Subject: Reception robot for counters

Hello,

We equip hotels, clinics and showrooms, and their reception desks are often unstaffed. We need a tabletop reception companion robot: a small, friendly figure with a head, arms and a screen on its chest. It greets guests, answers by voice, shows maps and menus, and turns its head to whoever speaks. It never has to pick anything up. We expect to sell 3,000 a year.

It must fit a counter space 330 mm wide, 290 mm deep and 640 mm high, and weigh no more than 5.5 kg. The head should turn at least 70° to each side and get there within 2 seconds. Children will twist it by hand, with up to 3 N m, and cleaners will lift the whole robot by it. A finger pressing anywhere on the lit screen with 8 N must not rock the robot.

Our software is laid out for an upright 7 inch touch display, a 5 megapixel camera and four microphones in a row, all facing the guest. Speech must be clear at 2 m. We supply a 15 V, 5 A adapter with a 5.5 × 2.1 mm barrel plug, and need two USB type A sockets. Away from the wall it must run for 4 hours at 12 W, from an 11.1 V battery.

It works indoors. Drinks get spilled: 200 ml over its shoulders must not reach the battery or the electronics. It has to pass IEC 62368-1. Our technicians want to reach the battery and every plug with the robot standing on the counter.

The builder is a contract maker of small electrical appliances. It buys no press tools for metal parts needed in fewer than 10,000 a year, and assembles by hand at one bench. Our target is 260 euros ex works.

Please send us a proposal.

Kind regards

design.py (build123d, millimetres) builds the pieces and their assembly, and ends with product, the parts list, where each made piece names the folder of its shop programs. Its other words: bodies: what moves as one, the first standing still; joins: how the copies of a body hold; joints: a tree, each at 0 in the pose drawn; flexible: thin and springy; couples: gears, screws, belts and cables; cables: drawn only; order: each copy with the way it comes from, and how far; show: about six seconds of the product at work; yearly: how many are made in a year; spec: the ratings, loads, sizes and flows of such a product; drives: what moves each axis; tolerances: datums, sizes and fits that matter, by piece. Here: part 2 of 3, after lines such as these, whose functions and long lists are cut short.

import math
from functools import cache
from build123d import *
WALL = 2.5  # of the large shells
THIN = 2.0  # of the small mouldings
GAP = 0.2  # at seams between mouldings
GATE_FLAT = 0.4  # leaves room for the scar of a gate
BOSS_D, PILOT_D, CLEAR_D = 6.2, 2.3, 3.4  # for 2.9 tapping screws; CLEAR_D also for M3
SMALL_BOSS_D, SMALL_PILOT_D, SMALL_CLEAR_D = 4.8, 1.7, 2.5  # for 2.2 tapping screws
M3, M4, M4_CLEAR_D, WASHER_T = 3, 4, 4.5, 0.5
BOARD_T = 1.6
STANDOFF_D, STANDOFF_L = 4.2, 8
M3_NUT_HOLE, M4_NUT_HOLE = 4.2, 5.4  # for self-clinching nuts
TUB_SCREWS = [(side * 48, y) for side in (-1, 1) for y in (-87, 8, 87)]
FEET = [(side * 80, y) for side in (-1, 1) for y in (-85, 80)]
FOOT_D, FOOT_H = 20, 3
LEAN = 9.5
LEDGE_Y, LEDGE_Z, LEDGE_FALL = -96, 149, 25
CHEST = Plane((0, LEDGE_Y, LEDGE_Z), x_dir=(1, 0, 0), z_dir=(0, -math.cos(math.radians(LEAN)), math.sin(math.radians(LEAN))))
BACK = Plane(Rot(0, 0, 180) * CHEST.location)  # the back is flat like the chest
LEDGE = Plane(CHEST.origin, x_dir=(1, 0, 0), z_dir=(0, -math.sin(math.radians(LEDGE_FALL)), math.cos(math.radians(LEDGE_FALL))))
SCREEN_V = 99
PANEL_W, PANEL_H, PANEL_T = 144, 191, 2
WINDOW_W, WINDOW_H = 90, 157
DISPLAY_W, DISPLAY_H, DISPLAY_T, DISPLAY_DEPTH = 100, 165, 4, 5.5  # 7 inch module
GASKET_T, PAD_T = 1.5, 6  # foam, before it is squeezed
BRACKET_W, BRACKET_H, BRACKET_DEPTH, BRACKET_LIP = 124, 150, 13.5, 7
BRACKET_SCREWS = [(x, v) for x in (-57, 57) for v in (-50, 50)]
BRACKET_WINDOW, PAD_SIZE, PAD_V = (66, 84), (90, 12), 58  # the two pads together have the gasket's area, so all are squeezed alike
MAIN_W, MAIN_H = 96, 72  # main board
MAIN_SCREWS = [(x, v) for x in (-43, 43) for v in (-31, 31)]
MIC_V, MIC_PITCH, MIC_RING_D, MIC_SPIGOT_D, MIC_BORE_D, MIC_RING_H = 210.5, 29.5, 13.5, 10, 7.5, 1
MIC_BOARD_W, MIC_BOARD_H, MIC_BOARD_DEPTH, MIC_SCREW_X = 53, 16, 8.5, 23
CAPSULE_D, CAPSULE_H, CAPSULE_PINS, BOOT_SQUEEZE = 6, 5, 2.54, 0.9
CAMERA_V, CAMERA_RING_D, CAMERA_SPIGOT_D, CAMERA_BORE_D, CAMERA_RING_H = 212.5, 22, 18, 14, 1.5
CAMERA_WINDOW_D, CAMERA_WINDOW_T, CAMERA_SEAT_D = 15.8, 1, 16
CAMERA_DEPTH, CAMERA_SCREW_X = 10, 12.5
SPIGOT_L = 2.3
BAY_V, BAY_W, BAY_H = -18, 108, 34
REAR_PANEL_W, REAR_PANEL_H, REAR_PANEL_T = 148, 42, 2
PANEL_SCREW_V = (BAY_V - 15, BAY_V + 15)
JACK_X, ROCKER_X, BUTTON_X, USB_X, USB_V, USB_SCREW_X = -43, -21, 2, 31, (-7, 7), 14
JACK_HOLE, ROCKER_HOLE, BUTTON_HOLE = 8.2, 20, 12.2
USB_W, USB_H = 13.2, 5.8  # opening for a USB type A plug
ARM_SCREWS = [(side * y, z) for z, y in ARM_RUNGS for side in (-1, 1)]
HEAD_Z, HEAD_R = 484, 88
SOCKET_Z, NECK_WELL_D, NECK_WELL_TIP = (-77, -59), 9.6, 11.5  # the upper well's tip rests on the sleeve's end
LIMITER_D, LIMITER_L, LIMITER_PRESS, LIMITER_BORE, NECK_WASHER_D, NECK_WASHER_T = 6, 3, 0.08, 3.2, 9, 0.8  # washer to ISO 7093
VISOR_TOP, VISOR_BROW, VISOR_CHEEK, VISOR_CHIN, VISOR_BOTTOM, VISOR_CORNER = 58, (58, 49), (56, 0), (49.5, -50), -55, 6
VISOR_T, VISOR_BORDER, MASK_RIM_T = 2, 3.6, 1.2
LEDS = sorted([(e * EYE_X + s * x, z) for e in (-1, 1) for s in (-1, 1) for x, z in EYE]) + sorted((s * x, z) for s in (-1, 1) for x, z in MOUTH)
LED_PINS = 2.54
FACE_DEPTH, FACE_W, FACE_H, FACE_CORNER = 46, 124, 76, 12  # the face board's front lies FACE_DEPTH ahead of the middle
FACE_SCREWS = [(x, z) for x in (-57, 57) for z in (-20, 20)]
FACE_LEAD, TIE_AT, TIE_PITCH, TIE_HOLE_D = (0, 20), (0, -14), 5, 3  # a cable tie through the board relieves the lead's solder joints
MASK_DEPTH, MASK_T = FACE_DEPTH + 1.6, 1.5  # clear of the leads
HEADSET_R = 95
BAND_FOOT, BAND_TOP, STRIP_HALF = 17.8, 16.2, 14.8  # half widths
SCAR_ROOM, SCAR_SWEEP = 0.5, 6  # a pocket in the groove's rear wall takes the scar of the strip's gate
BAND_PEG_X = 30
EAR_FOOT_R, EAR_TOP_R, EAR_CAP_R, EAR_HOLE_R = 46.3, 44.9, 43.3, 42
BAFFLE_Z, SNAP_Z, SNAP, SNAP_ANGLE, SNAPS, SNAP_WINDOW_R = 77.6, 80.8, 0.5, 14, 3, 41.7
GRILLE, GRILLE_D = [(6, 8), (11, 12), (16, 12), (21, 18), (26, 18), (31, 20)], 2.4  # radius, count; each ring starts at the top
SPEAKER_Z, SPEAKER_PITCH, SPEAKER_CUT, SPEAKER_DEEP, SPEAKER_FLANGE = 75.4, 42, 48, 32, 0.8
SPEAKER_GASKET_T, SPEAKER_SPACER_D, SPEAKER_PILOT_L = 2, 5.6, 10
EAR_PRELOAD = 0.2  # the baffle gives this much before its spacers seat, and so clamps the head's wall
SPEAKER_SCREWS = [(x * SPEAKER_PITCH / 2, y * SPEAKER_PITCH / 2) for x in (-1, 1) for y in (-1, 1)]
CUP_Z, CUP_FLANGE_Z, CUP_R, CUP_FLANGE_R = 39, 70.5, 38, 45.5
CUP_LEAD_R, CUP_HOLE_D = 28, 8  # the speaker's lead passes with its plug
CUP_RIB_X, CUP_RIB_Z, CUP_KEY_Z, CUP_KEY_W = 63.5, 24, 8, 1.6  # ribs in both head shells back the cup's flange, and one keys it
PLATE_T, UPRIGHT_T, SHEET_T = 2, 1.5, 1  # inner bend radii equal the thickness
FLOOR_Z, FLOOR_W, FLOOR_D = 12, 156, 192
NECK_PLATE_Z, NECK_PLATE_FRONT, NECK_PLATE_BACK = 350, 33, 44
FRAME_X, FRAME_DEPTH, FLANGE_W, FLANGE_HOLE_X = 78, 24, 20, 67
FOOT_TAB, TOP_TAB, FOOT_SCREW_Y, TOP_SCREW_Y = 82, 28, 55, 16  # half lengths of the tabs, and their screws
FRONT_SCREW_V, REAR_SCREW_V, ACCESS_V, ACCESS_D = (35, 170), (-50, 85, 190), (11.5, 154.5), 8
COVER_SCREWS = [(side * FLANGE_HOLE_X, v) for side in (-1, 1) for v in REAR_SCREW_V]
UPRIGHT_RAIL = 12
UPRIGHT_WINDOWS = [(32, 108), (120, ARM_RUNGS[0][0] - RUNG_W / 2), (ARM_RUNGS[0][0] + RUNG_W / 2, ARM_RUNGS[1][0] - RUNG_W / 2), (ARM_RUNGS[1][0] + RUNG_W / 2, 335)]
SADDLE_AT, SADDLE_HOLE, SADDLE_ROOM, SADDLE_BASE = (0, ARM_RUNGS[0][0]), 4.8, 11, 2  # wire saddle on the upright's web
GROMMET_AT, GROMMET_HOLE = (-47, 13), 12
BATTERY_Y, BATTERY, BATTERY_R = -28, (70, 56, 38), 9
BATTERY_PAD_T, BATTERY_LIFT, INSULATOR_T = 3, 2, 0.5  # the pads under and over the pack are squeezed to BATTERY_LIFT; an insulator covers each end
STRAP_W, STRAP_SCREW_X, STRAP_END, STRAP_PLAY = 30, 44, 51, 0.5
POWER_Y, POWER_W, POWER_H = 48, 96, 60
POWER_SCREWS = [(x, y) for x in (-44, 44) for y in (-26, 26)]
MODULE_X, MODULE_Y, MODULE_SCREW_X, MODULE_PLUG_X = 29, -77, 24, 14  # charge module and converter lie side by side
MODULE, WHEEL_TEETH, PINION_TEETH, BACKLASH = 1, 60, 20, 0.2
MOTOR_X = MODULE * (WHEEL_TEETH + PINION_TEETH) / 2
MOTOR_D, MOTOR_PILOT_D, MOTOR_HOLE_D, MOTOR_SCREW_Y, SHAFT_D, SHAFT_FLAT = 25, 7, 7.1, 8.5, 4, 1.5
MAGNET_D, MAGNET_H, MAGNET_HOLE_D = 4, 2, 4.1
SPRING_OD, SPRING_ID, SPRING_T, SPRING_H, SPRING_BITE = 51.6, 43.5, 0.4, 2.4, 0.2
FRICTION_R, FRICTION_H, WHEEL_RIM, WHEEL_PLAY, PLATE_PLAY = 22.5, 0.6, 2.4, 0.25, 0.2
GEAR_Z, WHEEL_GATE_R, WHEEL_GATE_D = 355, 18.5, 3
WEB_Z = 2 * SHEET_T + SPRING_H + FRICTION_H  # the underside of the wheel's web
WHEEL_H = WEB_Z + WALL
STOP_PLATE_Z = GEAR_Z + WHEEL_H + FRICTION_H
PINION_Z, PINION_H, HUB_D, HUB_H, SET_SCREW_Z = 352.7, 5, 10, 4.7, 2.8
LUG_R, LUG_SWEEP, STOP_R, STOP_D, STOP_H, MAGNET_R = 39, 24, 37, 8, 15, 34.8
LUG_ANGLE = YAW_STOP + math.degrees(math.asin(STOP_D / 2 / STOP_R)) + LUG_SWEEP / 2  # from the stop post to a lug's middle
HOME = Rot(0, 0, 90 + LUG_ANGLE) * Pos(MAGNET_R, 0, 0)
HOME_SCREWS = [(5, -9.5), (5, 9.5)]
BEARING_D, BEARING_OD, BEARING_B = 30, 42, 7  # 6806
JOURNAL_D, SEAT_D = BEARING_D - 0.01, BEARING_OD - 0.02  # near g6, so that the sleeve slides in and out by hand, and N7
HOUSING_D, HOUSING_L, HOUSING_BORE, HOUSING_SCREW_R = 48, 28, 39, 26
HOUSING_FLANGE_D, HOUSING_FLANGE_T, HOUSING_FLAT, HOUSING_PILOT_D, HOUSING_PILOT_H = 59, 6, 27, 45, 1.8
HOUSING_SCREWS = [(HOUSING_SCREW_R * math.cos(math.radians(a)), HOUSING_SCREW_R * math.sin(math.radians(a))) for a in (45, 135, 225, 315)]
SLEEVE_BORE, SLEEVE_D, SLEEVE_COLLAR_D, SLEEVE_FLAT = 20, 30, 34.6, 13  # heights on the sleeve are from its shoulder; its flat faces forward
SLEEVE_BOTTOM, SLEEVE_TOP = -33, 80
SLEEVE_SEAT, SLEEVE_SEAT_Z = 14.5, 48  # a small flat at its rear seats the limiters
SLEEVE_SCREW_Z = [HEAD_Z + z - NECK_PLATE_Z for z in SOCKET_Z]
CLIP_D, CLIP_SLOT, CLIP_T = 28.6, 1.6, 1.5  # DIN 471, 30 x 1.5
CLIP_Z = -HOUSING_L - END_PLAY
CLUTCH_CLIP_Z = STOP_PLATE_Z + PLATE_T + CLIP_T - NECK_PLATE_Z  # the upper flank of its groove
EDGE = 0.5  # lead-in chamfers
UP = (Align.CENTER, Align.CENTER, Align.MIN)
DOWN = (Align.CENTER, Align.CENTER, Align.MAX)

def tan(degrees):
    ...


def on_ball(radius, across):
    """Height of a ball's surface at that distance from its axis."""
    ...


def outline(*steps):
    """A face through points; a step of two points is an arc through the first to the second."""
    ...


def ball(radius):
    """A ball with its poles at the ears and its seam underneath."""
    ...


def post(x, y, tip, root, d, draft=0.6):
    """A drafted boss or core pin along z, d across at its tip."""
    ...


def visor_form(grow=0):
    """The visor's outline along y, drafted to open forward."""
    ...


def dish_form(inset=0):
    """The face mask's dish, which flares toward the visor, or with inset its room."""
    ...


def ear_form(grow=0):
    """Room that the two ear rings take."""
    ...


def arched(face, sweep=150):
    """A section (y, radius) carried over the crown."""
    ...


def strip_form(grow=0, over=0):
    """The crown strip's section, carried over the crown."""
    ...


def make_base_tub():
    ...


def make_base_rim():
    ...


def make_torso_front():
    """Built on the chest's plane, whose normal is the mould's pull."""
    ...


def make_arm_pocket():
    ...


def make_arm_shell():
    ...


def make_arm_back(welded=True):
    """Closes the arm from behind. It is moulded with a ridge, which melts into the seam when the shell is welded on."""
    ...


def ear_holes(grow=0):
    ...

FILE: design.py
def make_face_mask():
    """Black dish behind the visor, with a hole for each LED; its rim frames the visor."""
    front, back = HEAD_R - VISOR_T, HEAD_R - VISOR_T - MASK_RIM_T
    with BuildPart() as mask:
        add((ball(HEAD_R) - ball(back)) & visor_form())
        add(dish_form() & ball(front - 0.5))
        chamfer([edge for edge in mask.edges(Select.NEW) if abs((edge @ 0.5).length - back) < 0.02], 0.8)
        add([dish_form(MASK_T), visor_form(-VISOR_BORDER) - ball(front)], mode=Mode.SUBTRACT)
        split(bisect_by=Plane.XY.offset(VISOR_TOP - GATE_FLAT), keep=Keep.BOTTOM)
        with Locations(Plane.XZ.offset(MASK_DEPTH)), Locations(*LEDS):
            Hole(1.75, 3)
    return mask.part


def band_section(inset=0):
    """The headband's outside, or with inset the room under it."""
    foot, top = BAND_FOOT - inset, BAND_TOP - inset
    if inset:
        crown = HEADSET_R - THIN - GAP / 2 - inset
        return outline((-foot - 0.7, 82), (foot + 0.7, 82), (top + 0.5, on_ball(crown, top)), [(0, crown), (-top - 0.5, on_ball(crown, top))])
    low, high = on_ball(HEAD_R, foot), on_ball(HEADSET_R - GAP, top)
    return outline((-foot, low), [(0, HEAD_R), (foot, low)], (top, high), [(0, HEADSET_R - GAP), (-top, high)])


def make_headband():
    low, sill = on_ball(HEAD_R, BAND_FOOT), on_ball(HEADSET_R - THIN, STRIP_HALF) + GATE_FLAT
    with BuildPart() as band:
        add(arched(band_section()))
        add(arched(band_section(THIN), 156), mode=Mode.SUBTRACT)
        add(strip_form(GAP, 1), mode=Mode.SUBTRACT)
        add(arched(outline((STRIP_HALF, sill), (STRIP_HALF + SCAR_ROOM, sill), (STRIP_HALF + SCAR_ROOM, HEADSET_R), (STRIP_HALF, HEADSET_R)), SCAR_SWEEP), mode=Mode.SUBTRACT)
        add(ear_form(GAP), mode=Mode.SUBTRACT)
        add([post(side * BAND_PEG_X, 0, 79, 95, 3.7) & ball(HEADSET_R - 3) for side in (-1, 1)])  # pegs
        add(arched(outline((BAND_FOOT - 1, low + 0.6), (BAND_FOOT, low), (BAND_FOOT, low + 1.8), (BAND_FOOT - 1, low + 2)), 5))  # a pad at the back takes the gate
    return band.part


def make_crown_strip():
    with BuildPart() as strip:
        add(strip_form())
        add(ear_holes(EAR_CAP_R + GAP - EAR_HOLE_R), mode=Mode.SUBTRACT)
    return strip.part


EAR = Plane((0, 0, 0), x_dir=(0, 1, 0), z_dir=(1, 0, 0))  # z points out through the ear, y up


def snap_windows():
    """Room for the cap's barbs: each catch has a window through the baffle under it, by which the mould forms it. Those between the barbs clear the cap's gate."""
    bore, sweep = EAR_CAP_R + 0.1, SNAP_ANGLE + 1
    section = outline((SNAP_WINDOW_R - 0.1, 70), (bore + SNAP + 0.2, 70), (bore + SNAP + 0.04, SNAP_Z), (bore - 0.1, SNAP_Z + SNAP + 0.1), (SNAP_WINDOW_R + 0.4, SNAP_Z + SNAP + 0.1), (SNAP_WINDOW_R, BAFFLE_Z + THIN))
    return [Solid.revolve(Plane.XZ * section, sweep, Axis.Z).rotate(Axis.Z, 180 * k / SNAPS - sweep / 2) for k in range(2 * SNAPS)]


def make_ear_ring():
    bore, floor = EAR_CAP_R + 0.1, BAFFLE_Z + THIN
    seat = lambda r: (r, on_ball(HEAD_R, r))
    crest = lambda r: (r, on_ball(HEADSET_R - GAP, r))
    with BuildPart() as ring:
        with BuildSketch(Plane.XZ):  # rim, and the speaker's baffle
            add(outline((SPEAKER_CUT / 2, BAFFLE_Z), (bore, BAFFLE_Z), seat(bore + 0.1), [seat(45), seat(EAR_FOOT_R)], crest(EAR_TOP_R), crest(bore + 0.1), (bore, floor), (SPEAKER_CUT / 2, floor)))
        revolve(axis=Axis.Z)
        add(snap_windows(), mode=Mode.SUBTRACT)
        split(bisect_by=Plane.XZ.offset(EAR_FOOT_R - GATE_FLAT / 2), keep=Keep.BOTTOM)
        add(EAR.to_local_coords(strip_form(GAP, 1)), mode=Mode.SUBTRACT)
        # Spacers that limit the gasket's squeeze
        add([post(x, y, SPEAKER_Z + SPEAKER_FLANGE + EAR_PRELOAD, floor - 1, SPEAKER_SPACER_D, 2) for x, y in SPEAKER_SCREWS])
        with Locations((0, 0, floor)), GridLocations(SPEAKER_PITCH, SPEAKER_PITCH, 2, 2):
            Hole(CLEAR_D / 2, 4)
    return ring.part


def make_ear_cap():
    outer = lambda r: (r, on_ball(HEADSET_R, r))
    inner = lambda r: (r, on_ball(HEADSET_R - THIN, r))
    low, skirt, bead = BAFFLE_Z + THIN, EAR_CAP_R - 1.5, EAR_CAP_R + SNAP + 0.05
    with BuildPart() as cap:
        with BuildSketch(Plane.XZ):  # dome and skirt
            add(outline(outer(0), [outer(20), outer(EAR_CAP_R)], (EAR_CAP_R + 0.05, SNAP_Z - 0.2), (EAR_CAP_R, low), (skirt, low), inner(skirt - 0.1), [inner(20), inner(0)]))
        revolve(axis=Axis.Z)
        # Three short barbs, ramped both ways: a thumb presses the cap in, a hook through the grille pulls it out
        # A tongue under each enters the ring's window first, and turns the cap to its place
        barb = outline((skirt + 0.2, low + 0.5), (skirt + 0.3, low - 1.5), (EAR_CAP_R - 0.2, low - 1.5), (EAR_CAP_R - 0.1, low + 0.02), (bead, SNAP_Z - 0.3), (bead, SNAP_Z + 0.1), (EAR_CAP_R - 0.1, SNAP_Z + SNAP + 0.25))
        with PolarLocations(0, SNAPS, -SNAP_ANGLE / 2):
            add(Solid.revolve(Plane.XZ * barb, SNAP_ANGLE, Axis.Z))
        with BuildSketch(Plane.XY.offset(SNAP_Z)):
            Circle(GRILLE_D / 2)
            for radius, count in GRILLE:
                with PolarLocations(radius, count, 90):
                    Circle(GRILLE_D / 2)
        extrude(amount=20, mode=Mode.SUBTRACT)
    return cap.part


def make_speaker_cup():
    """Closes the speaker from behind; its flange lies between the head's wall and ribs, and clamps that wall against the ear ring."""
    seat = lambda r: (r, on_ball(HEAD_R - WALL, r))
    spigot, top, floor = EAR_HOLE_R - GAP, SPEAKER_Z + SPEAKER_FLANGE, CUP_Z + THIN
    with BuildPart() as cup:
        with BuildSketch(Plane.XZ):
            add(outline((0, CUP_Z), (CUP_R - 1, CUP_Z), (CUP_R, CUP_FLANGE_Z), (CUP_FLANGE_R, CUP_FLANGE_Z), seat(CUP_FLANGE_R), [seat(44), seat(spigot)], (spigot - 0.1, top), (spigot - 1.7, top), (spigot - 1.9, CUP_FLANGE_Z + THIN), (CUP_R - THIN, CUP_FLANGE_Z + THIN), (CUP_R - THIN - 1, floor), (0, floor)))
        revolve(axis=Axis.Z)
        add([post(x, y, SPEAKER_Z, floor - 1, BOSS_D + 0.6) for x, y in SPEAKER_SCREWS])
        add([post(x, y, SPEAKER_Z - SPEAKER_PILOT_L, SPEAKER_Z + 1, PILOT_D - 0.1) for x, y in SPEAKER_SCREWS] + [post(x, y, SPEAKER_Z - SPEAKER_PILOT_L - 1.5, CUP_Z - 1, 3.8) for x, y in SPEAKER_SCREWS], mode=Mode.SUBTRACT)
        with Locations((0, -CUP_LEAD_R, CUP_Z)):
            Hole(CUP_HOLE_D / 2, 3)
        with Locations(*[(side * (on_ball(EAR_HOLE_R + 0.6, CUP_KEY_Z) + 3), CUP_KEY_Z, CUP_FLANGE_Z) for side in (-1, 1)]):  # notches for the keys
            Box(6, CUP_KEY_W, 6, align=UP, mode=Mode.SUBTRACT)
    return cup.part


# ---------------------------------------------------------------- chest fittings; z points out of the chest

def make_screen_panel():
    with BuildPart() as panel:
        with BuildSketch():
            RectangleRounded(PANEL_W, PANEL_H, 0.5)
            RectangleRounded(WINDOW_W, WINDOW_H, 0.5, mode=Mode.SUBTRACT)
        extrude(amount=PANEL_T)
    return panel.part


def make_microphone_ring():
    with BuildPart() as ring:
        Cylinder(MIC_RING_D / 2, MIC_RING_H, align=UP)
        Cylinder(MIC_SPIGOT_D / 2, SPIGOT_L, align=DOWN)
        Hole(MIC_BORE_D / 2, 5)
        chamfer(ring.edges().group_by(Axis.Z)[-1], EDGE)
    return ring.part


def make_camera_ring():
    with BuildPart() as ring:
        Cylinder(CAMERA_RING_D / 2, CAMERA_RING_H, align=UP)
        Cylinder(CAMERA_SPIGOT_D / 2, SPIGOT_L, align=DOWN)
        Hole(CAMERA_BORE_D / 2, 5)
        Cylinder(CAMERA_SEAT_D / 2, CAMERA_RING_H, align=UP, mode=Mode.SUBTRACT)
        chamfer(ring.edges().group_by(Axis.Z)[-1], EDGE)
    return ring.part


def make_camera_window():
    with BuildPart() as window:
        Cylinder(CAMERA_WINDOW_D / 2, CAMERA_WINDOW_T, align=UP)
    return window.part


def make_microphone_boot():
    """Stands on the board, grips the capsule and seals against the ring; only its nose shows."""
    shoulder = MIC_BOARD_DEPTH - SPIGOT_L + BOOT_SQUEEZE
    with BuildPart() as boot:
        Cylinder(MIC_SPIGOT_D / 2 - 0.3, shoulder, align=UP)
        Cylinder(MIC_BORE_D / 2 - 0.1, MIC_BOARD_DEPTH - 0.5, align=UP)
        Cylinder(CAPSULE_D / 2 - 0.1, CAPSULE_H + 0.2, align=UP, mode=Mode.SUBTRACT)
        Hole(1, 10)
    return boot.part


def make_display_gasket():
    with BuildPart() as gasket:
        with BuildSketch():
            RectangleRounded(DISPLAY_W, DISPLAY_H, 1)
            RectangleRounded(WINDOW_W + 1, WINDOW_H + 1, 1, mode=Mode.SUBTRACT)
        extrude(amount=GASKET_T)
    return gasket.part


def foam_pad(size, thick):
    with BuildPart() as pad:
        with BuildSketch():
            RectangleRounded(*size, 3)
        extrude(amount=thick)
    return pad.part


def make_display_pad():
    return foam_pad(PAD_SIZE, PAD_T)


def make_battery_pad():
    return foam_pad(BATTERY[:2], BATTERY_PAD_T)


def make_battery_insulator():
    """Covers the cells' terminals at one end of the pack, and keeps the strap's leg off them."""
    with BuildPart() as insulator:
        with BuildSketch():
            RectangleRounded(*BATTERY[1:], BATTERY_R)
        extrude(amount=INSULATOR_T)
    return insulator.part


def make_speaker_gasket():
    """Seals the baffle to the speaker's flange and to the cup's rim."""
    with BuildPart() as gasket:
        with BuildSketch():
            Circle(EAR_HOLE_R - GAP)
            Circle(SPEAKER_CUT / 2, mode=Mode.SUBTRACT)
            holes(SPEAKER_SCREWS, SPEAKER_SPACER_D + 0.4)
        extrude(amount=SPEAKER_GASKET_T)
    return gasket.part


# ---------------------------------------------------------------- steel frame

def flange(start, end, thick, height):
    """A flange bent up from the edge of a plate that lies on z = 0, to the left of start to end."""
    way, s = Vector(*end) - Vector(*start), math.sqrt(0.5)
    section = outline((0, 0), [(2 * thick * s, 2 * thick * (1 - s)), (2 * thick, 2 * thick)], (2 * thick, height), (thick, height), (thick, 2 * thick), [(thick * s, thick * (2 - s)), (0, thick)])
    return Solid.extrude(Plane(start, x_dir=(way.Y, -way.X, 0), z_dir=-way) * section, way)


def holes(places, d):
    """Round holes in the sketch that is being built."""
    with Locations(*places):
        Circle(d / 2, mode=Mode.SUBTRACT)


def both_sides(x, ys):
    return [(side * x, y) for side in (-1, 1) for y in ys]


FOOT_SCREWS = both_sides(FLANGE_HOLE_X, (-FOOT_SCREW_Y, FOOT_SCREW_Y))
TOP_SCREWS = both_sides(FLANGE_HOLE_X, (-TOP_SCREW_Y, TOP_SCREW_Y))
STRAP_SCREWS = both_sides(STRAP_SCREW_X, [BATTERY_Y])
POWER_POSTS = [(x, POWER_Y + y) for x, y in POWER_SCREWS]
MODULE_POSTS = [(side * MODULE_X + x, y) for side in (-1, 1) for x, y in both_sides(MODULE_SCREW_X, [MODULE_Y])]
MOTOR_SCREWS = [(MOTOR_X, side * MOTOR_SCREW_Y) for side in (-1, 1)]
HOME_HOLES = [tuple((HOME * Pos(x, y)).position)[:2] for x, y in HOME_SCREWS]
PANEL_SCREWS = both_sides(FLANGE_HOLE_X, PANEL_SCREW_V)
USB_SCREWS = [(USB_X + x, v) for x, v in both_sides(USB_SCREW_X, USB_V)]


def make_floor_plate():
    with BuildPart() as plate:
        with BuildSketch():
            RectangleRounded(FLOOR_W, FLOOR_D, 6)
            holes(TUB_SCREWS, M4_NUT_HOLE)
            holes(FOOT_SCREWS, M4_CLEAR_D)
            holes(STRAP_SCREWS, M3_NUT_HOLE)
            holes(POWER_POSTS + MODULE_POSTS, STANDOFF_D)
        extrude(amount=PLATE_T)
    return plate.part


def make_neck_plate():
    with BuildPart() as plate:
        with BuildSketch():
            with Locations((0, (NECK_PLATE_BACK - NECK_PLATE_FRONT) / 2)):
                RectangleRounded(2 * FRAME_X - 4, NECK_PLATE_BACK + NECK_PLATE_FRONT, 10)
            holes([(0, 0)], HOUSING_PILOT_D + 0.15)
            holes([(MOTOR_X, 0)], MOTOR_HOLE_D)
            holes(HOUSING_SCREWS + MOTOR_SCREWS + TOP_SCREWS, CLEAR_D)
            holes([GROMMET_AT], GROMMET_HOLE)  # for the home switch's lead
            holes(HOME_HOLES, M3_NUT_HOLE)
            holes([(0, STOP_R)], M4_NUT_HOLE)
        extrude(amount=PLATE_T)
    return plate.part


UPRIGHT = Plane((FRAME_X, 0, 0), x_dir=(0, -1, 0), z_dir=(-1, 0, 0))  # y is up, z points inward


def web_half(z, inset=2 * UPRIGHT_T):
    """Half width of the upright's web, whose flanges lie parallel to chest and back."""
    return -LEDGE_Y - (FRAME_DEPTH + inset) / math.cos(math.radians(LEAN)) - (z - LEDGE_Z) * tan(LEAN)


def upright_corners():
    """Corners of the web, anticlockwise; every other edge carries a flange."""
    low, high = FLOOR_Z + PLATE_T + 2 * UPRIGHT_T, NECK_PLATE_Z - 2 * UPRIGHT_T
    right = [(FOOT_TAB, low), (web_half(low + 6), low + 6), (web_half(high - 6), high - 6), (TOP_TAB, high)]
    return [(-FOOT_TAB, low)] + right + [(-x, z) for x, z in right[:0:-1]]


def upright_edges():
    corners = upright_corners()
    return list(zip(corners[::2], corners[1::2]))


def upright_web():
    with BuildSketch() as sheet:
        Polygon(*upright_corners(), align=None)
        for low, high in UPRIGHT_WINDOWS:
            a, b = web_half(low, UPRIGHT_RAIL), web_half(high, UPRIGHT_RAIL)
            window = outline((-a, low), (a, low), (b, high), (-b, high))
            add(window.fillet_2d(6, window.vertices()), mode=Mode.SUBTRACT)
        holes(ARM_SCREWS, CLEAR_D)
        holes([SADDLE_AT], SADDLE_HOLE)
    return sheet.sketch


def upright_holes():
    """Place on the outer face of a flange, z pointing outward, and diameter of each hole; both flanges have all, so one piece serves left and right."""
    kinds = [(v, CLEAR_D) for v in FRONT_SCREW_V] + [(v, M3_NUT_HOLE) for v in REAR_SCREW_V + PANEL_SCREW_V] + [(v, ACCESS_D) for v in ACCESS_V]
    found = [(face.location * Pos(side * FLANGE_HOLE_X, v, -FRAME_DEPTH), d) for face, side in ((CHEST, 1), (BACK, -1)) for v, d in kinds]
    found += [(Pos(x, y, FLOOR_Z + PLATE_T) * Rot(180, 0, 0), M4_NUT_HOLE) for x, y in FOOT_SCREWS[2:]] + [(Pos(x, y, NECK_PLATE_Z), M3_NUT_HOLE) for x, y in TOP_SCREWS[2:]]
    return [(UPRIGHT.location.inverse() * place, d) for place, d in found]


def make_upright():
    with BuildPart() as upright:
        extrude(upright_web(), amount=UPRIGHT_T, dir=(0, 0, 1))
        add([flange(a, b, UPRIGHT_T, FLANGE_W) for a, b in upright_edges()])
        add([place * Solid.make_cylinder(d / 2, 4, Plane.XY.offset(-3)) for place, d in upright_holes()], mode=Mode.SUBTRACT)
    return upright.part


BRACKET_EDGES = [((-side * 50, -side * (BRACKET_H / 2 - 2 * SHEET_T)), (side * 50, -side * (BRACKET_H / 2 - 2 * SHEET_T))) for side in (1, -1)]


def bracket_web():
    (a, b), (c, d) = BRACKET_EDGES
    x, y = BRACKET_W / 2, BRACKET_H / 2 - 16
    with BuildSketch() as sheet:
        Polygon(a, b, (x, -y), (x, y), c, d, (-x, y), (-x, -y), align=None)
        RectangleRounded(*BRACKET_WINDOW, 5, mode=Mode.SUBTRACT)
        holes(BRACKET_SCREWS, CLEAR_D)
        holes(MAIN_SCREWS, STANDOFF_D)
    return sheet.sketch


def make_display_bracket():
    with BuildPart() as bracket:
        extrude(bracket_web(), amount=SHEET_T, dir=(0, 0, 1))
        add([flange(a, b, SHEET_T, BRACKET_LIP) for a, b in BRACKET_EDGES])
    return bracket.part


def make_rear_panel():
    with BuildPart() as panel:
        with BuildSketch():
            RectangleRounded(REAR_PANEL_W, REAR_PANEL_H, 3)
            for x, d in ((JACK_X, JACK_HOLE), (ROCKER_X, ROCKER_HOLE), (BUTTON_X, BUTTON_HOLE)):
                holes([(x, 0)], d)
            with Locations(*[(USB_X, v) for v in USB_V]):
                RectangleRounded(USB_W, USB_H, 0.5, mode=Mode.SUBTRACT)
            holes(USB_SCREWS + [(x, v - BAY_V) for x, v in PANEL_SCREWS], CLEAR_D)
        extrude(amount=REAR_PANEL_T)
    return panel.part


STRAP_X, STRAP_Z = BATTERY[0] / 2 + INSULATOR_T + STRAP_PLAY + SHEET_T / 2, 2 * BATTERY_LIFT + BATTERY[2] + SHEET_T / 2  # the middle of its legs and of its top


def make_battery_strap():
    foot = SHEET_T / 2
    with BuildPart() as strap:
        with BuildSketch(Plane.XZ):
            with BuildLine():
                FilletPolyline((-STRAP_END, foot), (-STRAP_X, foot), (-STRAP_X, STRAP_Z), (STRAP_X, STRAP_Z), (STRAP_X, foot), (STRAP_END, foot), radius=1.5 * SHEET_T)
            trace(line_width=SHEET_T)
        extrude(amount=STRAP_W / 2, both=True)
        with Locations(*both_sides(STRAP_SCREW_X, [0])):
            Hole(CLEAR_D / 2, 3)
    return strap.part


# ---------------------------------------------------------------- neck drive

def make_bearing_housing():
    """Its flange lies under the neck plate at z = 0; each end has a seat for a 6806 bearing."""
    with BuildPart() as housing:
        Cylinder(HOUSING_D / 2, HOUSING_L, align=DOWN)
        Cylinder(HOUSING_FLANGE_D / 2, HOUSING_FLANGE_T, align=DOWN)
        Cylinder(HOUSING_PILOT_D / 2, HOUSING_PILOT_H, align=UP)
        Hole(HOUSING_BORE / 2, HOUSING_L)
        Hole(SEAT_D / 2, BEARING_B)
        with Locations((0, 0, -HOUSING_L)):
            Cylinder(SEAT_D / 2, BEARING_B, align=UP, mode=Mode.SUBTRACT)
        chamfer(housing.edges().group_by(Axis.Z)[0] + housing.edges().group_by(Axis.Z)[-1], EDGE)
        with Locations(*HOUSING_SCREWS):
            Hole(M3 / 2, HOUSING_FLANGE_T)
        with Locations((HOUSING_FLAT, 0, 0)):  # clears the motor
            Box(10, HOUSING_FLANGE_D, HOUSING_FLANGE_T, align=(Align.MIN, Align.CENTER, Align.MAX), mode=Mode.SUBTRACT)
    return housing.part


SLEEVE_COLLAR_H = GEAR_Z - NECK_PLATE_Z


def make_neck_sleeve():
    """Its shoulder, at z = 0, rests on the upper bearing; its flat keys the clutch plates and the head, which two screws hold on the seat at its rear."""
    with BuildPart() as sleeve:
        Cylinder(JOURNAL_D / 2, -SLEEVE_BOTTOM, align=DOWN)
        Cylinder(SLEEVE_COLLAR_D / 2, SLEEVE_COLLAR_H, align=UP)
        Cylinder(SLEEVE_D / 2, SLEEVE_TOP, align=UP)
        Hole(SLEEVE_BORE / 2, 100)
        chamfer(sleeve.edges().group_by(Axis.Z)[0], EDGE)
        chamfer(sleeve.edges().group_by(Axis.Z)[-1], 2 * EDGE)
        for z in (CLIP_Z, CLUTCH_CLIP_Z):
            with BuildSketch(Plane.XY.offset(z)):
                Circle(SLEEVE_COLLAR_D / 2)
                Circle(CLIP_D / 2, mode=Mode.SUBTRACT)
            extrude(amount=-CLIP_SLOT, mode=Mode.SUBTRACT)
        with Locations((0, -SLEEVE_FLAT, SLEEVE_COLLAR_H)):
            Box(SLEEVE_D, 10, SLEEVE_TOP, align=(Align.CENTER, Align.MAX, Align.MIN), mode=Mode.SUBTRACT)
        with Locations((0, SLEEVE_SEAT, SLEEVE_SEAT_Z)):
            Box(SLEEVE_D, 10, SLEEVE_TOP, align=(Align.CENTER, Align.MIN, Align.MIN), mode=Mode.SUBTRACT)
        with Locations(Plane.XZ.offset(-SLEEVE_D / 2)), Locations(*[(0, z) for z in SLEEVE_SCREW_Z]):
            Hole(M3 / 2, SLEEVE_D / 2)
    return sleeve.part


def keyed_disc():
    """Outline of the clutch's plates, with the hole for the sleeve and its flat."""
    with BuildSketch() as disc:
        Circle(SPRING_OD / 2)
        add(Circle((SLEEVE_D + PLATE_PLAY) / 2, mode=Mode.PRIVATE) & Pos(0, SLEEVE_D / 2 - SLEEVE_FLAT - PLATE_PLAY / 2) * Rectangle(2 * SLEEVE_D, SLEEVE_D, mode=Mode.PRIVATE), mode=Mode.SUBTRACT)
    return disc.sketch


def make_clutch_plate():
    """One lies under the spring, and one presses on the wheel."""
    with BuildPart() as plate:
        extrude(keyed_disc(), amount=SHEET_T)
    return plate.part


def make_stop_plate():
    """The clutch's upper plate. It turns with the head, whatever the wheel does: its two lugs meet the stop post, and one carries the home magnet."""
    at = lambda r, angle: Vector(r, 0).rotate(Axis.Z, angle)
    root, half = SPRING_OD / 2 - 1, LUG_SWEEP / 2
    with BuildPart() as plate:
        with BuildSketch() as sheet:
            add(keyed_disc())
            with PolarLocations(0, 2, 90 - LUG_ANGLE, 4 * LUG_ANGLE):
                add(outline(at(root, -half), at(LUG_R, -half), [at(LUG_R, 0), at(LUG_R, half)], at(root, half)))
            fillet([corner for corner in sheet.vertices() if abs(Vector(corner).length - SPRING_OD / 2) < 0.01 and abs(corner.Y) > 0.1], 1.5)
            holes([HOME.position], MAGNET_HOLE_D)
        extrude(amount=PLATE_T)
    return plate.part

def gear_outline(teeth, phase=0):
    """Involute spur teeth of 20 degrees, the first at phase; each gear gives half of the backlash."""
    pitch, pressure = MODULE * teeth / 2, math.radians(20)
    base, root, tip = pitch * math.cos(pressure), pitch - 1.25 * MODULE, pitch + MODULE
    involute = lambda angle: math.tan(angle) - angle
    half = lambda r: (math.pi * MODULE - BACKLASH) / 4 / pitch + involute(pressure) - involute(math.acos(min(base / r, 1)))
    at = lambda r, angle: (r * math.cos(angle), r * math.sin(angle))
    radii, edges = [root + (tip - root) * k / 5 for k in range(6)], []
    for k in range(teeth):
        middle, step = math.radians(phase) + 2 * math.pi * k / teeth, 2 * math.pi / teeth
        rising, falling = [at(r, middle - half(r)) for r in radii], [at(r, middle + half(r)) for r in radii[::-1]]
        edges += [Edge.make_spline(rising), Edge.make_line(rising[-1], falling[0]), Edge.make_spline(falling), Edge.make_line(falling[-1], at(root, middle + step - half(root)))]
    return Face(Wire(edges))


def make_neck_wheel(drilled=True):
    """Its hollow holds the clutch's spring, and a ring on each side of its web takes the friction; its teeth are bevelled where they enter the pinion's."""
    tip, rim = MODULE * (WHEEL_TEETH / 2 + 1), MODULE * (WHEEL_TEETH / 2 - 1.25) - WHEEL_RIM
    bore, low, high = (SLEEVE_D + WHEEL_PLAY) / 2, WEB_Z - FRICTION_H, WHEEL_H + FRICTION_H
    with BuildPart() as wheel:
        with BuildSketch(Plane.XZ):
            Polygon((rim + 0.1, 0), (tip - 1.5, 0), (tip + 0.5, 2 * tan(30)), (tip + 0.5, WHEEL_H), (SPRING_OD / 2, WHEEL_H), (SPRING_OD / 2 - GAP, high), (FRICTION_R, high), (FRICTION_R - FRICTION_H, WHEEL_H),
                    (bore, WHEEL_H), (bore, WEB_Z + EDGE), (bore + EDGE, WEB_Z), (FRICTION_R - FRICTION_H, WEB_Z), (FRICTION_R, low), (rim, low), align=None)
        revolve(axis=Axis.Z)
        extrude(gear_outline(WHEEL_TEETH, 180 / WHEEL_TEETH), amount=high + 1, dir=(0, 0, 1), mode=Mode.INTERSECT)
        if drilled:  # takes the sprue's stub away
            with Locations((0, WHEEL_GATE_R, WHEEL_H)):
                Hole(WHEEL_GATE_D / 2, WALL)
    return wheel.part


def make_neck_pinion():
    """A set screw in its hub bears on the motor shaft's flat."""
    with BuildPart() as pinion:
        Cylinder(HUB_D / 2, HUB_H, align=UP)
        extrude(Pos(0, 0, HUB_H) * gear_outline(PINION_TEETH), amount=PINION_H, dir=(0, 0, 1))
        with Locations((0, 0, HUB_H + PINION_H)):
            Hole(SHAFT_D / 2, HUB_H + PINION_H)
        with Locations(Plane.YZ.offset(HUB_D / 2)), Locations((0, SET_SCREW_Z)):
            Hole(M3 / 2, HUB_D / 2)
    return pinion.part


# ---------------------------------------------------------------- circuit boards

def make_power_board():
    with BuildPart() as board:
        with BuildSketch():
            RectangleRounded(POWER_W, POWER_H, 2)
            holes(POWER_SCREWS, 3.2)
        extrude(amount=BOARD_T)
    return board.part


TIE_HOLES = [(TIE_AT[0] + side * TIE_PITCH / 2, TIE_AT[1]) for side in (-1, 1)]


def make_face_board():
    with BuildPart() as board:
        with BuildSketch() as sheet:
            Rectangle(FACE_W, FACE_H)
            chamfer(sheet.vertices(), FACE_CORNER)
            holes(FACE_SCREWS, 3.2)
            holes(TIE_HOLES, TIE_HOLE_D)
            holes([(FACE_LEAD[0] + k * LED_PINS, FACE_LEAD[1]) for k in (-1.5, -0.5, 0.5, 1.5)], 1)  # the lead's four cores are soldered in
            holes([(x, z + side * LED_PINS / 2) for x, z in LEDS for side in (-1, 1)], 0.9)
        extrude(amount=BOARD_T)
    return board.part


def make_microphone_board():
    with BuildPart() as board:
        with BuildSketch():
            RectangleRounded(MIC_BOARD_W, MIC_BOARD_H, 1)
            holes(both_sides(MIC_SCREW_X, [0]), 2.4)
            holes(both_sides(MIC_PITCH / 2, (-CAPSULE_PINS / 2, CAPSULE_PINS / 2)), 0.8)
        extrude(amount=BOARD_T)
    return board.part


# ---------------------------------------------------------------- bought parts

def screw(d, length, head_d, head_h, point):
    """Pan head with a cross recess."""
    with BuildPart() as part:
        with BuildSketch(Plane.XZ):
            Polygon((0, -length), (d / 2 - point * 0.45, -length), (d / 2, point - length), (d / 2, 0), (head_d / 2, 0), (head_d / 2, head_h * 0.5), (head_d * 0.3, head_h), (0, head_h), align=None)
        revolve(axis=Axis.Z)
        with Locations((0, 0, head_h)), PolarLocations(0, 2, 0, 180):
            Box(d * 0.95, d * 0.22, head_h * 0.6, align=DOWN, mode=Mode.SUBTRACT)
    return part.part


def tube(outer, bore, length):
    with BuildPart() as part:
        Cylinder(outer / 2, length, align=UP)
        if bore:
            Hole(bore / 2, length)
    return part.part


def make_neck_limiter():
    with BuildPart() as spacer:
        add(tube(LIMITER_D, LIMITER_BORE, LIMITER_L))
        chamfer(spacer.edges().filter_by(GeomType.CIRCLE).group_by(SortBy.RADIUS)[-1], 0.2)
    return spacer.part


def make_foot():
    with BuildPart() as foot:
        Cone(FOOT_D * 0.42, FOOT_D / 2, FOOT_H, align=DOWN)
    return foot.part


def make_bearing_outer():
    with BuildPart() as ring:
        add(tube(BEARING_OD, 37.8, BEARING_B))
        with Locations((0, 0, EDGE)):
            add(tube(38, 34.3, BEARING_B - 2 * EDGE))  # seals, cage and balls
    return ring.part


def make_circlip():
    inner = CLIP_D / 2
    with BuildPart() as clip:
        with BuildSketch():
            with Locations((0, 0.7)):
                Circle(inner + 2.8)
            with Locations((0, -inner - 1.7)):
                RectangleRounded(12.2, 5.6, 1)
            Circle(inner, mode=Mode.SUBTRACT)
            Rectangle(4.2, CLIP_D, align=(Align.CENTER, Align.MAX), mode=Mode.SUBTRACT)
            holes(both_sides(4.1, [-inner - 2.2]), 2)
        extrude(amount=CLIP_T)
    return clip.part


def make_neck_motor():
    """Gearbox, can and encoder; its face lies at z = 0."""
    with BuildPart() as motor:
        for d, long in ((MOTOR_D, 23), (24.4, 54), (8, 57)):
            Cylinder(d / 2, long, align=DOWN)
        with Locations((0, 0, -57)):
            Cylinder(12, 8, align=DOWN)
        Cylinder(MOTOR_PILOT_D / 2, 2.5, align=UP)
        with Locations((0, 0, 2.5)):
            Hole(SHAFT_D / 2 + 0.02, 10.5)
        with Locations((0, -MOTOR_SCREW_Y), (0, MOTOR_SCREW_Y)):
            Hole(M3 / 2, 5.5)
    return motor.part


def make_motor_shaft():
    with BuildPart() as shaft:
        with Locations((0, 0, -8)):
            Cylinder(SHAFT_D / 2 - 0.01, 20, align=UP)
        with Locations((SHAFT_FLAT, 0, 12)):
            Box(SHAFT_D, SHAFT_D, 8.2, align=(Align.MIN, Align.CENTER, Align.MAX), mode=Mode.SUBTRACT)
    return shaft.part


def make_set_screw():
    with BuildPart() as grub:
        Cylinder(M3 / 2, 3, align=DOWN)
        chamfer(grub.edges().sort_by(Axis.Z)[0], 0.35)
        with BuildSketch():
            RegularPolygon(0.75, 6, major_radius=False)
        extrude(amount=-1.2, mode=Mode.SUBTRACT)
    return grub.part


def clinch_nut(d, shank_d, body_d, height):
    """Its body stands on the sheet at z = 0."""
    with BuildPart() as nut:
        Cylinder(body_d / 2, height, align=UP)
        Cylinder(shank_d / 2, 0.9, align=DOWN)
        with Locations((0, 0, height)):
            Hole(d / 2, height + 1)
    return nut.part


def grommet(hole, bore, lip):
    """For a wall of 2 that lies under z = 0."""
    with BuildPart() as ring:
        with Locations((0, 0, lip / 2), (0, 0, -PLATE_T - lip / 2)):
            Cylinder(hole / 2 + lip, lip)
        fillet(ring.edges(), 0.4 * lip)
        Cylinder(hole / 2, PLATE_T, align=DOWN)
        with Locations((0, 0, lip)):
            Hole(bore / 2, PLATE_T + 2 * lip)
    return ring.part


def make_wire_saddle():
    """Snaps into the sheet under z = 0; the leads run along y, and are pressed in between its two fingers."""
    half, top, wall, r = SADDLE_ROOM / 2, SADDLE_BASE + SADDLE_ROOM, 1.2, SADDLE_HOLE / 2 - 0.25
    with BuildPart() as saddle:
        with BuildSketch(Plane.XZ):
            Polygon((0, 0), (half + wall, 0), (half + wall, top + 2), (half - 0.5, top + 2), (0.3, top - 0.6), (0.3, top - 1.6), (half, top + 0.8), (half, SADDLE_BASE), (0, SADDLE_BASE), align=None)
            mirror(about=Plane.YZ)
        extrude(amount=2.5, both=True)
        with BuildSketch(Plane.XZ):  # arrowhead
            Polygon((0, 0), (r, 0), (r, -UPRIGHT_T), (r + 0.75, -UPRIGHT_T), (r + 0.75, -UPRIGHT_T - 0.5), (0.8, -6.5), (0, -6.5), align=None)
            Polygon((0.6, -0.4), (r - 0.8, -0.4), (r - 0.8, -2.6), (0.6, -4.6), align=None, mode=Mode.SUBTRACT)
            mirror(about=Plane.YZ)
        extrude(amount=1, both=True)
    return saddle.part


def make_cable_tie():
    """Drawn closed through the board, which lies under z = 0, round a lead of 3 that runs along y."""
    with BuildPart() as tie:
        with BuildSketch(Plane.XZ), Locations((0, (3 - BOARD_T) / 2)):
            RectangleRounded(TIE_PITCH + 1, BOARD_T + 5, 1.4)
            RectangleRounded(TIE_PITCH - 1, BOARD_T + 3, 0.4, mode=Mode.SUBTRACT)
        extrude(amount=1.25, both=True)
        with Locations((0, 0, 3.5)):
            Box(5, 4.7, 3.1, align=UP)
    return tie.part


def make_clutch_spring():
    """Three waves, drawn a little into the plates that they press on."""
    wave, turns = (SPRING_H - SPRING_T) / 2 + SPRING_BITE, [math.radians(10 * k) for k in range(36)]
    edges = [Edge.make_spline([(d / 2 * math.cos(t), d / 2 * math.sin(t), wave + wave * math.cos(3 * t)) for t in turns], periodic=True) for d in (SPRING_ID, SPRING_OD)]
    with BuildPart() as spring:
        extrude(Face.make_surface_from_curves(*edges), amount=SPRING_T, dir=(0, 0, 1))
    return spring.part


def make_home_switch():
    with BuildPart() as switch:
        with Locations((3, 0)):
            Box(12, 10, 9, align=UP)
        with BuildSketch(), Locations((HOME_SCREWS[0][0], 0)):
            SlotCenterToCenter(2 * HOME_SCREWS[1][1], 7, rotation=90)
        extrude(amount=2)
        with Locations(*HOME_SCREWS):
            Hole(CLEAR_D / 2, 3)
    return switch.part


def make_display_frame():
    with BuildPart() as frame:
        Box(DISPLAY_W, DISPLAY_H, DISPLAY_T, align=DOWN)
    return frame.part


def make_display_glass():
    with BuildPart() as glass:
        Box(WINDOW_W + 0.4, WINDOW_H + 0.4, DISPLAY_DEPTH - PANEL_T - GAP, align=UP)
    return glass.part


MAIN_PLUGS = {"power": (-28, -32), "usb a": (-12, -32), "usb b": (2, -32), "button": (15, -32), "antenna": (28, -32), "serial": (-44, -12), "speaker a": (-44, 8), "speaker b": (44, 8), "mics a": (-28, 32), "camera": (-13, 32), "display": (6, 32), "mics b": (28, 32)}


def make_main_board():
    with BuildPart() as board:
        with BuildSketch():
            RectangleRounded(MAIN_W, MAIN_H, 3)
            holes(MAIN_SCREWS, 3.2)
        extrude(amount=BOARD_T)
        with Locations((0, 0, BOARD_T)):
            Box(17, 17, 1.4, align=UP)  # processor
            with GridLocations(60, 16, 2, 2):
                Box(10, 13, 1.2, align=UP)  # memory, radio and amplifier
            for x, v in MAIN_PLUGS.values():
                with Locations((x, v)):
                    Box(*((10, 4.5) if abs(v) > 20 else (4.5, 10)), 5, align=UP)
    return board.part


def make_heat_sink():
    with BuildPart() as sink:
        Box(40, 40, 2, align=UP)
        with GridLocations(4.85, 0, 9, 1):
            Box(1.2, 40, 10, align=UP)
    return sink.part


def make_camera():
    with BuildPart() as camera:
        with BuildSketch():
            RectangleRounded(2 * CAMERA_SCREW_X + 6, 16, 1)
            holes(both_sides(CAMERA_SCREW_X, [0]), SMALL_CLEAR_D)
        extrude(amount=-BOARD_T)
        Box(14, 14, 3, align=UP)
        Cylinder(CAMERA_BORE_D / 2 - 0.4, CAMERA_DEPTH - 0.5, align=UP)
        with Locations((0, 0, CAMERA_DEPTH - 0.5)):
            Cone(1.5, 5, 1.5, align=DOWN, mode=Mode.SUBTRACT)
        with Locations((0, -4, -BOARD_T)):
            Box(10, 4, 3, align=DOWN)
    return camera.part


def leaded(part, pitch, d, length):
    """Adds two leads under a part that stands on a board."""
    return part + [Solid.make_cylinder(d / 2, length, Plane((0, side * pitch / 2, -length))) for side in (-1, 1)]


def make_microphone():
    return leaded(tube(CAPSULE_D, 0, CAPSULE_H), CAPSULE_PINS, 0.5, 2.6)


def make_led():
    with BuildPart() as led:
        Cylinder(1.9, 1, align=UP)
        Cylinder(1.5, 5.2, align=UP)
        fillet(led.edges().sort_by(Axis.Z)[-1], 1.4)
    return leaded(led.part, LED_PINS, 0.6, 2.6)


def make_speaker_frame():
    """The back of its flange lies at z = 0."""
    with BuildPart() as frame:
        with BuildSketch():
            RectangleRounded(52, 52, 5)
            holes(SPEAKER_SCREWS, CLEAR_D)
        extrude(amount=SPEAKER_FLANGE)
        with BuildSketch(Plane.XZ):  # basket and magnet
            Polygon((0, 0), (0, -SPEAKER_DEEP), (19, -SPEAKER_DEEP), (19, -29), (20, -29), (20, -21), (19, -21), (19, -18), (21, -18), (23.4, 0), align=None)
        revolve(axis=Axis.Z)
        with Locations((0, 0, SPEAKER_FLANGE)):
            Cone(9, 22.5, 14, align=DOWN, mode=Mode.SUBTRACT)
        with Locations((0, -22, -18.5)):
            Box(10, 7, 1)  # solder tags
    return frame.part


def make_speaker_cone():
    low = SPEAKER_FLANGE - 14
    with BuildPart() as cone:
        with BuildSketch(Plane.XZ):
            add(outline((0, low), (9, low), (22.5, SPEAKER_FLANGE), [(20.5, 2), (18.5, -1)], (8.5, low + 1), [(4.6, low + 3.3), (0, low + 4)]))
        revolve(axis=Axis.Z)
    return cone.part


def make_battery():
    """Six 18650 cells in shrink film, with protection board and thermistor."""
    with BuildPart() as pack:
        Box(*BATTERY, align=UP)
        fillet(pack.edges().filter_by(Axis.X), BATTERY_R)
    return pack.part


def power_module(*sockets):
    """Charge module or converter, with a socket at each of those x."""
    with BuildPart() as module:
        with BuildSketch():
            RectangleRounded(2 * MODULE_SCREW_X + 8, 26, 2)
            holes(both_sides(MODULE_SCREW_X, [0]), 3.2)
        extrude(amount=BOARD_T)
        with Locations((0, 0, BOARD_T)):
            with Locations((0, 5)):
                Box(12, 12, 7, align=UP)  # coil
            with Locations((-4.5, -7), (4.5, -7)):
                Cylinder(4, 10, align=UP)
            with Locations(*[(x, 0) for x in sockets]):
                Box(6, 16, 7, align=UP)
    return module.part


def make_usb_socket():
    """Type A on a lead; its face lies at z = 0."""
    with BuildPart() as socket:
        with BuildSketch():
            SlotCenterToCenter(2 * USB_SCREW_X, 9)
            holes(both_sides(USB_SCREW_X, [0]), M3)
        extrude(amount=-7)
        Box(18, 10, 24, align=DOWN)
        Box(12.5, 5.1, 9, align=DOWN, mode=Mode.SUBTRACT)
        with Locations((0, 1.1, -0.8)):
            Box(11, 1.8, 9, align=DOWN)
    return socket.part


def make_inlet():
    """For a barrel plug of 5.5 x 2.1."""
    with BuildPart() as inlet:
        Cylinder(5, 2, align=UP)
        Cylinder(4, 8, align=DOWN)
        Cylinder(3.25, 13, align=DOWN)
        with Locations((0, 0, 2)):
            Hole(2.9, 10)
        Cylinder(1, 9, align=DOWN)
    return inlet.part


def hex_nut(flats, d, height):
    with BuildPart() as nut:
        with BuildSketch():
            RegularPolygon(flats / 2, 6, major_radius=False, rotation=30)
            Circle(d / 2, mode=Mode.SUBTRACT)
        extrude(amount=height)
    return nut.part


def make_switch_body():
    r = ROCKER_HOLE / 2 - 0.15
    with BuildPart() as body:
        Cylinder(11.5, 2, align=UP)
        fillet(body.edges().group_by(Axis.Z)[-1], 1)
        Cylinder(r, 14, align=DOWN)
        with BuildSketch(Plane.XZ):  # sprung wings
            Polygon((r - 1, -13), (r - 0.2, -13), (r + 0.7, -REAR_PANEL_T - 1.9), (r + 0.1, -REAR_PANEL_T), (r - 1, -REAR_PANEL_T), align=None)
            mirror(about=Plane.YZ)
        extrude(amount=1, both=True)
        Sphere(8.5, mode=Mode.SUBTRACT)
        with GridLocations(0, 7, 1, 2), Locations((0, 0, -13.5)):
            Box(4.8, 0.8, 8.5, align=DOWN)
    return body.part


def make_switch_rocker():
    with BuildPart() as rocker:
        Sphere(8.3)
        with BuildSketch(Plane.YZ):
            Polygon((-9, -4), (9, -4), (9, 5), (0, 1.8), (-9, 1.8), align=None)
        extrude(amount=9, both=True, mode=Mode.INTERSECT)
    return rocker.part


def make_button_body():
    with BuildPart() as body:
        Cylinder(7, 1.5, align=UP)
        chamfer(body.edges().sort_by(Axis.Z)[-1], 0.8)
        Cylinder(6, 12, align=DOWN)
        Cylinder(5, 18, align=DOWN)
        with GridLocations(5, 0, 2, 1):
            Box(0.5, 2.2, 23, align=DOWN)
        with Locations((0, 0, 1.5)):
            Hole(4.6, 4.1)
    return body.part


def make_antenna():
    with BuildPart() as antenna:
        Box(40, 10, 0.4, align=DOWN)
    return antenna.part


# ---------------------------------------------------------------- assembly

FLIP = Rot(0, 180, 0)
SIDES = [Rot(0, 0, 0), Rot(0, 0, 180)]  # the robot's left, then its right
HEAD = Pos(0, 0, HEAD_Z)
EARS = [HEAD * side * EAR.location for side in SIDES]
FACE = HEAD * Plane.XZ.offset(FACE_DEPTH).location
FLOOR_TOP, NECK_TOP, BOARD_Z = FLOOR_Z + PLATE_T, NECK_PLATE_Z + PLATE_T, FLOOR_Z + STANDOFF_L
BEARINGS = [Pos(0, 0, NECK_PLATE_Z - BEARING_B), Pos(0, 0, NECK_PLATE_Z - HOUSING_L)]
BRACKET = CHEST.location * Pos(0, SCREEN_V, -BRACKET_DEPTH) * FLIP
MAIN = BRACKET * Pos(0, 0, STANDOFF_L)
REAR_PANEL = BACK.location * Pos(0, BAY_V, -FRAME_DEPTH)
ANTENNA = LEDGE.location * Pos(0, -17, -WALL)
SADDLES = [side * UPRIGHT.location * Pos(*SADDLE_AT, UPRIGHT_T) for side in SIDES]
CHARGER, CONVERTER = [Pos(side * MODULE_X, MODULE_Y, BOARD_Z) for side in (-1, 1)]
TIE = FACE * FLIP * Pos(*TIE_AT, BOARD_T)
PACK = Pos(0, BATTERY_Y, FLOOR_TOP + BATTERY_LIFT)
NECK_SEATS = [HEAD * Pos(0, SLEEVE_SEAT, z) * Rot(-90, 0, 0) for z in SOCKET_Z]


def chest(x, v, depth=0):
    return CHEST.location * Pos(x, v, -depth)


def rear(x, v=0, out=REAR_PANEL_T):
    return REAR_PANEL * Pos(x, v, out)


if __name__ == "__main__":
    tapping, long_tapping, small = screw(2.9, 9.5, 5.5, 2.4, 2.3), screw(2.9, 13, 5.5, 2.4, 2.3), screw(2.2, 6.5, 4.2, 1.8, 1.8)
    m3_nut, m4_nut, saddle_clip, circlip = clinch_nut(M3, M3_NUT_HOLE, 6.3, 1.5), clinch_nut(M4, M4_NUT_HOLE, 7.9, 2), make_wire_saddle(), make_circlip()
    m3x6, m3x8, m4x8 = screw(M3, 6, 5.6, 2.4, 0.4), screw(M3, 8, 5.6, 2.4, 0.4), screw(M4, 8, 8, 3.1, 0.5)
    upright, pocket, arm_shell, arm_back = make_upright(), make_arm_pocket(), make_arm_shell(), make_arm_back()
    ear_ring, ear_cap, cup, gasket = make_ear_ring(), make_ear_cap(), make_speaker_cup(), make_speaker_gasket()
    speaker, cone, led, foot, pad, usb = make_speaker_frame(), make_speaker_cone(), make_led(), make_foot(), make_display_pad(), make_usb_socket()
    mic_ring, boot, mic, mic_board = make_microphone_ring(), make_microphone_boot(), make_microphone(), make_microphone_board()
    outer_ring, inner_ring, standoff = make_bearing_outer(), tube(34.2, BEARING_D, BEARING_B), tube(STANDOFF_D, M3, STANDOFF_L)
    washer, clutch_plate, lead_grommet = tube(9, 4.3, WASHER_T), make_clutch_plate(), grommet(CUP_HOLE_D, 3, 1.5)
    battery_pad, insulator = make_battery_pad(), make_battery_insulator()
    limiter, neck_washer = make_neck_limiter(), tube(NECK_WASHER_D, LIMITER_BORE, NECK_WASHER_T)
    assembly = Compound(children=[
        Pos(0, 0, 0) * make_base_tub(),  # Base tub-1
        Pos(0, 0, 0) * make_base_rim(),  # Base rim-1
        *[Pos(x, y, FOOT_H) * foot for x, y in FEET],  # Foot
        *[Pos(x, y, FLOOR_Z - WALL) * FLIP * washer for x, y in TUB_SCREWS],  # Base washer
        *[Pos(x, y, FLOOR_Z - WALL - WASHER_T) * FLIP * m4x8 for x, y in TUB_SCREWS],  # Base screw
        Pos(0, 0, FLOOR_Z) * make_floor_plate(),  # Floor plate-1
        *[Pos(x, y, FLOOR_TOP) * m4_nut for x, y in TUB_SCREWS],  # Base nut
        *[Pos(x, y, FLOOR_TOP + UPRIGHT_T) * m4_nut for x, y in FOOT_SCREWS],  # Upright nut
        *[Pos(x, y, FLOOR_Z) * FLIP * m3_nut for x, y in STRAP_SCREWS],  # Strap nut
        *[Pos(x, y, FLOOR_Z) * standoff for x, y in POWER_POSTS + MODULE_POSTS],  # Standoff
        Pos(0, POWER_Y, BOARD_Z) * make_power_board(),  # Power board-1
        CHARGER * power_module(MODULE_PLUG_X),  # Charge module-1
        CONVERTER * power_module(-MODULE_PLUG_X, MODULE_PLUG_X),  # Converter-1
        *[Pos(x, y, BOARD_Z + BOARD_T) * m3x6 for x, y in POWER_POSTS + MODULE_POSTS],  # Board screw
        *[PACK * Pos(0, 0, z) * battery_pad for z in (-BATTERY_LIFT, BATTERY[2] + BATTERY_LIFT - BATTERY_PAD_T)],  # Battery pad
        PACK * make_battery(),  # Battery-1
        *[PACK * side * Pos(BATTERY[0] / 2, 0, BATTERY[2] / 2) * Plane.YZ.location * insulator for side in SIDES],  # Battery insulator
        Pos(0, BATTERY_Y, FLOOR_TOP) * make_battery_strap(),  # Battery strap-1
        *[Pos(x, y, FLOOR_TOP + SHEET_T) * m3x6 for x, y in STRAP_SCREWS],  # Strap screw
        *[side * UPRIGHT.location * upright for side in SIDES],  # Upright
        *[Pos(x, y, NECK_PLATE_Z - UPRIGHT_T) * FLIP * m3_nut for x, y in TOP_SCREWS],  # Neck plate nut
        *[BACK.location * Pos(x, v, -FRAME_DEPTH - UPRIGHT_T) * FLIP * m3_nut for x, v in COVER_SCREWS],  # Cover nut
        *[BACK.location * Pos(x, v, -FRAME_DEPTH - UPRIGHT_T) * FLIP * m3_nut for x, v in PANEL_SCREWS],  # Panel nut
        *[place * saddle_clip for place in SADDLES],  # Wire saddle
        *[Pos(x, y, FLOOR_Z) * FLIP * m4x8 for x, y in FOOT_SCREWS],  # Upright screw
        *[side * pocket for side in SIDES],  # Arm pocket
        *[side * arm_back for side in SIDES],  # Arm back
        *[side * arm_shell for side in SIDES],  # Arm shell
        *[side * UPRIGHT.location * Pos(y, z, UPRIGHT_T) * long_tapping for side in SIDES for y, z in ARM_SCREWS],  # Arm screw
        Pos(0, 0, NECK_PLATE_Z) * make_neck_plate(),  # Neck plate-1
        *[Pos(x, y, NECK_PLATE_Z) * FLIP * m3_nut for x, y in HOME_HOLES],  # Home switch nut
        Pos(0, STOP_R, NECK_PLATE_Z) * FLIP * m4_nut,  # Stop nut-1
        Pos(*GROMMET_AT, NECK_TOP) * grommet(GROMMET_HOLE, 8, 2),  # Grommet-1
        *[Pos(x, y, NECK_TOP) * m3x6 for x, y in TOP_SCREWS],  # Neck plate screw
        Pos(0, 0, NECK_PLATE_Z) * make_bearing_housing(),  # Bearing housing-1
        *[Pos(x, y, NECK_TOP) * m3x8 for x, y in HOUSING_SCREWS],  # Housing screw with thread lock
        *[place * outer_ring for place in BEARINGS],  # Bearing outer ring
        *[place * inner_ring for place in BEARINGS],  # Bearing inner ring
        Pos(MOTOR_X, 0, NECK_PLATE_Z) * make_neck_motor(),  # Neck motor-1
        Pos(MOTOR_X, 0, NECK_PLATE_Z) * make_motor_shaft(),  # Neck motor shaft-1
        *[Pos(x, y, NECK_TOP) * m3x6 for x, y in MOTOR_SCREWS],  # Motor screw with thread lock
        Pos(MOTOR_X, 0, PINION_Z) * make_neck_pinion(),  # Neck pinion-1
        Pos(MOTOR_X + SHAFT_FLAT + 3, 0, PINION_Z + SET_SCREW_Z) * Rot(0, 90, 0) * make_set_screw(),  # Set screw with thread lock-1
        Pos(0, STOP_R, NECK_TOP) * tube(STOP_D, 4.3, STOP_H),  # Stop post-1
        Pos(0, STOP_R, NECK_TOP + STOP_H) * screw(M4, 20, 8, 3.1, 0.5),  # Stop screw-1
        Pos(0, 0, NECK_TOP) * HOME * make_home_switch(),  # Home switch-1
        *[Pos(x, y, NECK_TOP + 2) * m3x6 for x, y in HOME_HOLES],  # Home switch screw
        Pos(0, 0, NECK_PLATE_Z) * make_neck_sleeve(),  # Neck sleeve-1
        *[Pos(0, 0, GEAR_Z + z) * clutch_plate for z in (0, SHEET_T + SPRING_H)],  # Clutch plate
        Pos(0, 0, GEAR_Z + SHEET_T - SPRING_BITE) * make_clutch_spring(),  # Clutch spring-1
        Pos(0, 0, GEAR_Z) * make_neck_wheel(),  # Neck wheel-1
        Pos(0, 0, STOP_PLATE_Z) * make_stop_plate(),  # Stop plate-1
        Pos(0, 0, STOP_PLATE_Z) * HOME * tube(MAGNET_D, 0, MAGNET_H),  # Home magnet-1
        *[Pos(0, 0, NECK_PLATE_Z + z) * circlip for z in (CLIP_Z - CLIP_SLOT + 0.05, CLUTCH_CLIP_Z - CLIP_T)],  # Circlip
        CHEST.location * make_torso_front(),  # Torso front-1
        *[chest(x, v, FRAME_DEPTH + UPRIGHT_T) * FLIP * tapping for x, v in both_sides(FLANGE_HOLE_X, FRONT_SCREW_V)],  # Chest screw
        chest(0, SCREEN_V, PANEL_T) * make_screen_panel(),  # Screen panel-1
        chest(0, SCREEN_V, PANEL_T + WALL + GASKET_T) * make_display_gasket(),  # Display gasket-1
        chest(0, SCREEN_V, DISPLAY_DEPTH) * make_display_frame(),  # Display-1
        chest(0, SCREEN_V, DISPLAY_DEPTH) * make_display_glass(),  # Display glass-1
        *[chest(0, SCREEN_V + side * PAD_V, BRACKET_DEPTH) * pad for side in (-1, 1)],  # Display pad
        BRACKET * make_display_bracket(),  # Display bracket-1
        *[BRACKET * Pos(x, v, SHEET_T) * tapping for x, v in BRACKET_SCREWS],  # Bracket screw
        *[BRACKET * Pos(x, v) * standoff for x, v in MAIN_SCREWS],  # Standoff
        MAIN * make_main_board(),  # Main board-1
        MAIN * Pos(0, 0, BOARD_T + 1.4) * make_heat_sink(),  # Heat sink-1
        *[MAIN * Pos(x, v, BOARD_T) * m3x6 for x, v in MAIN_SCREWS],  # Board screw
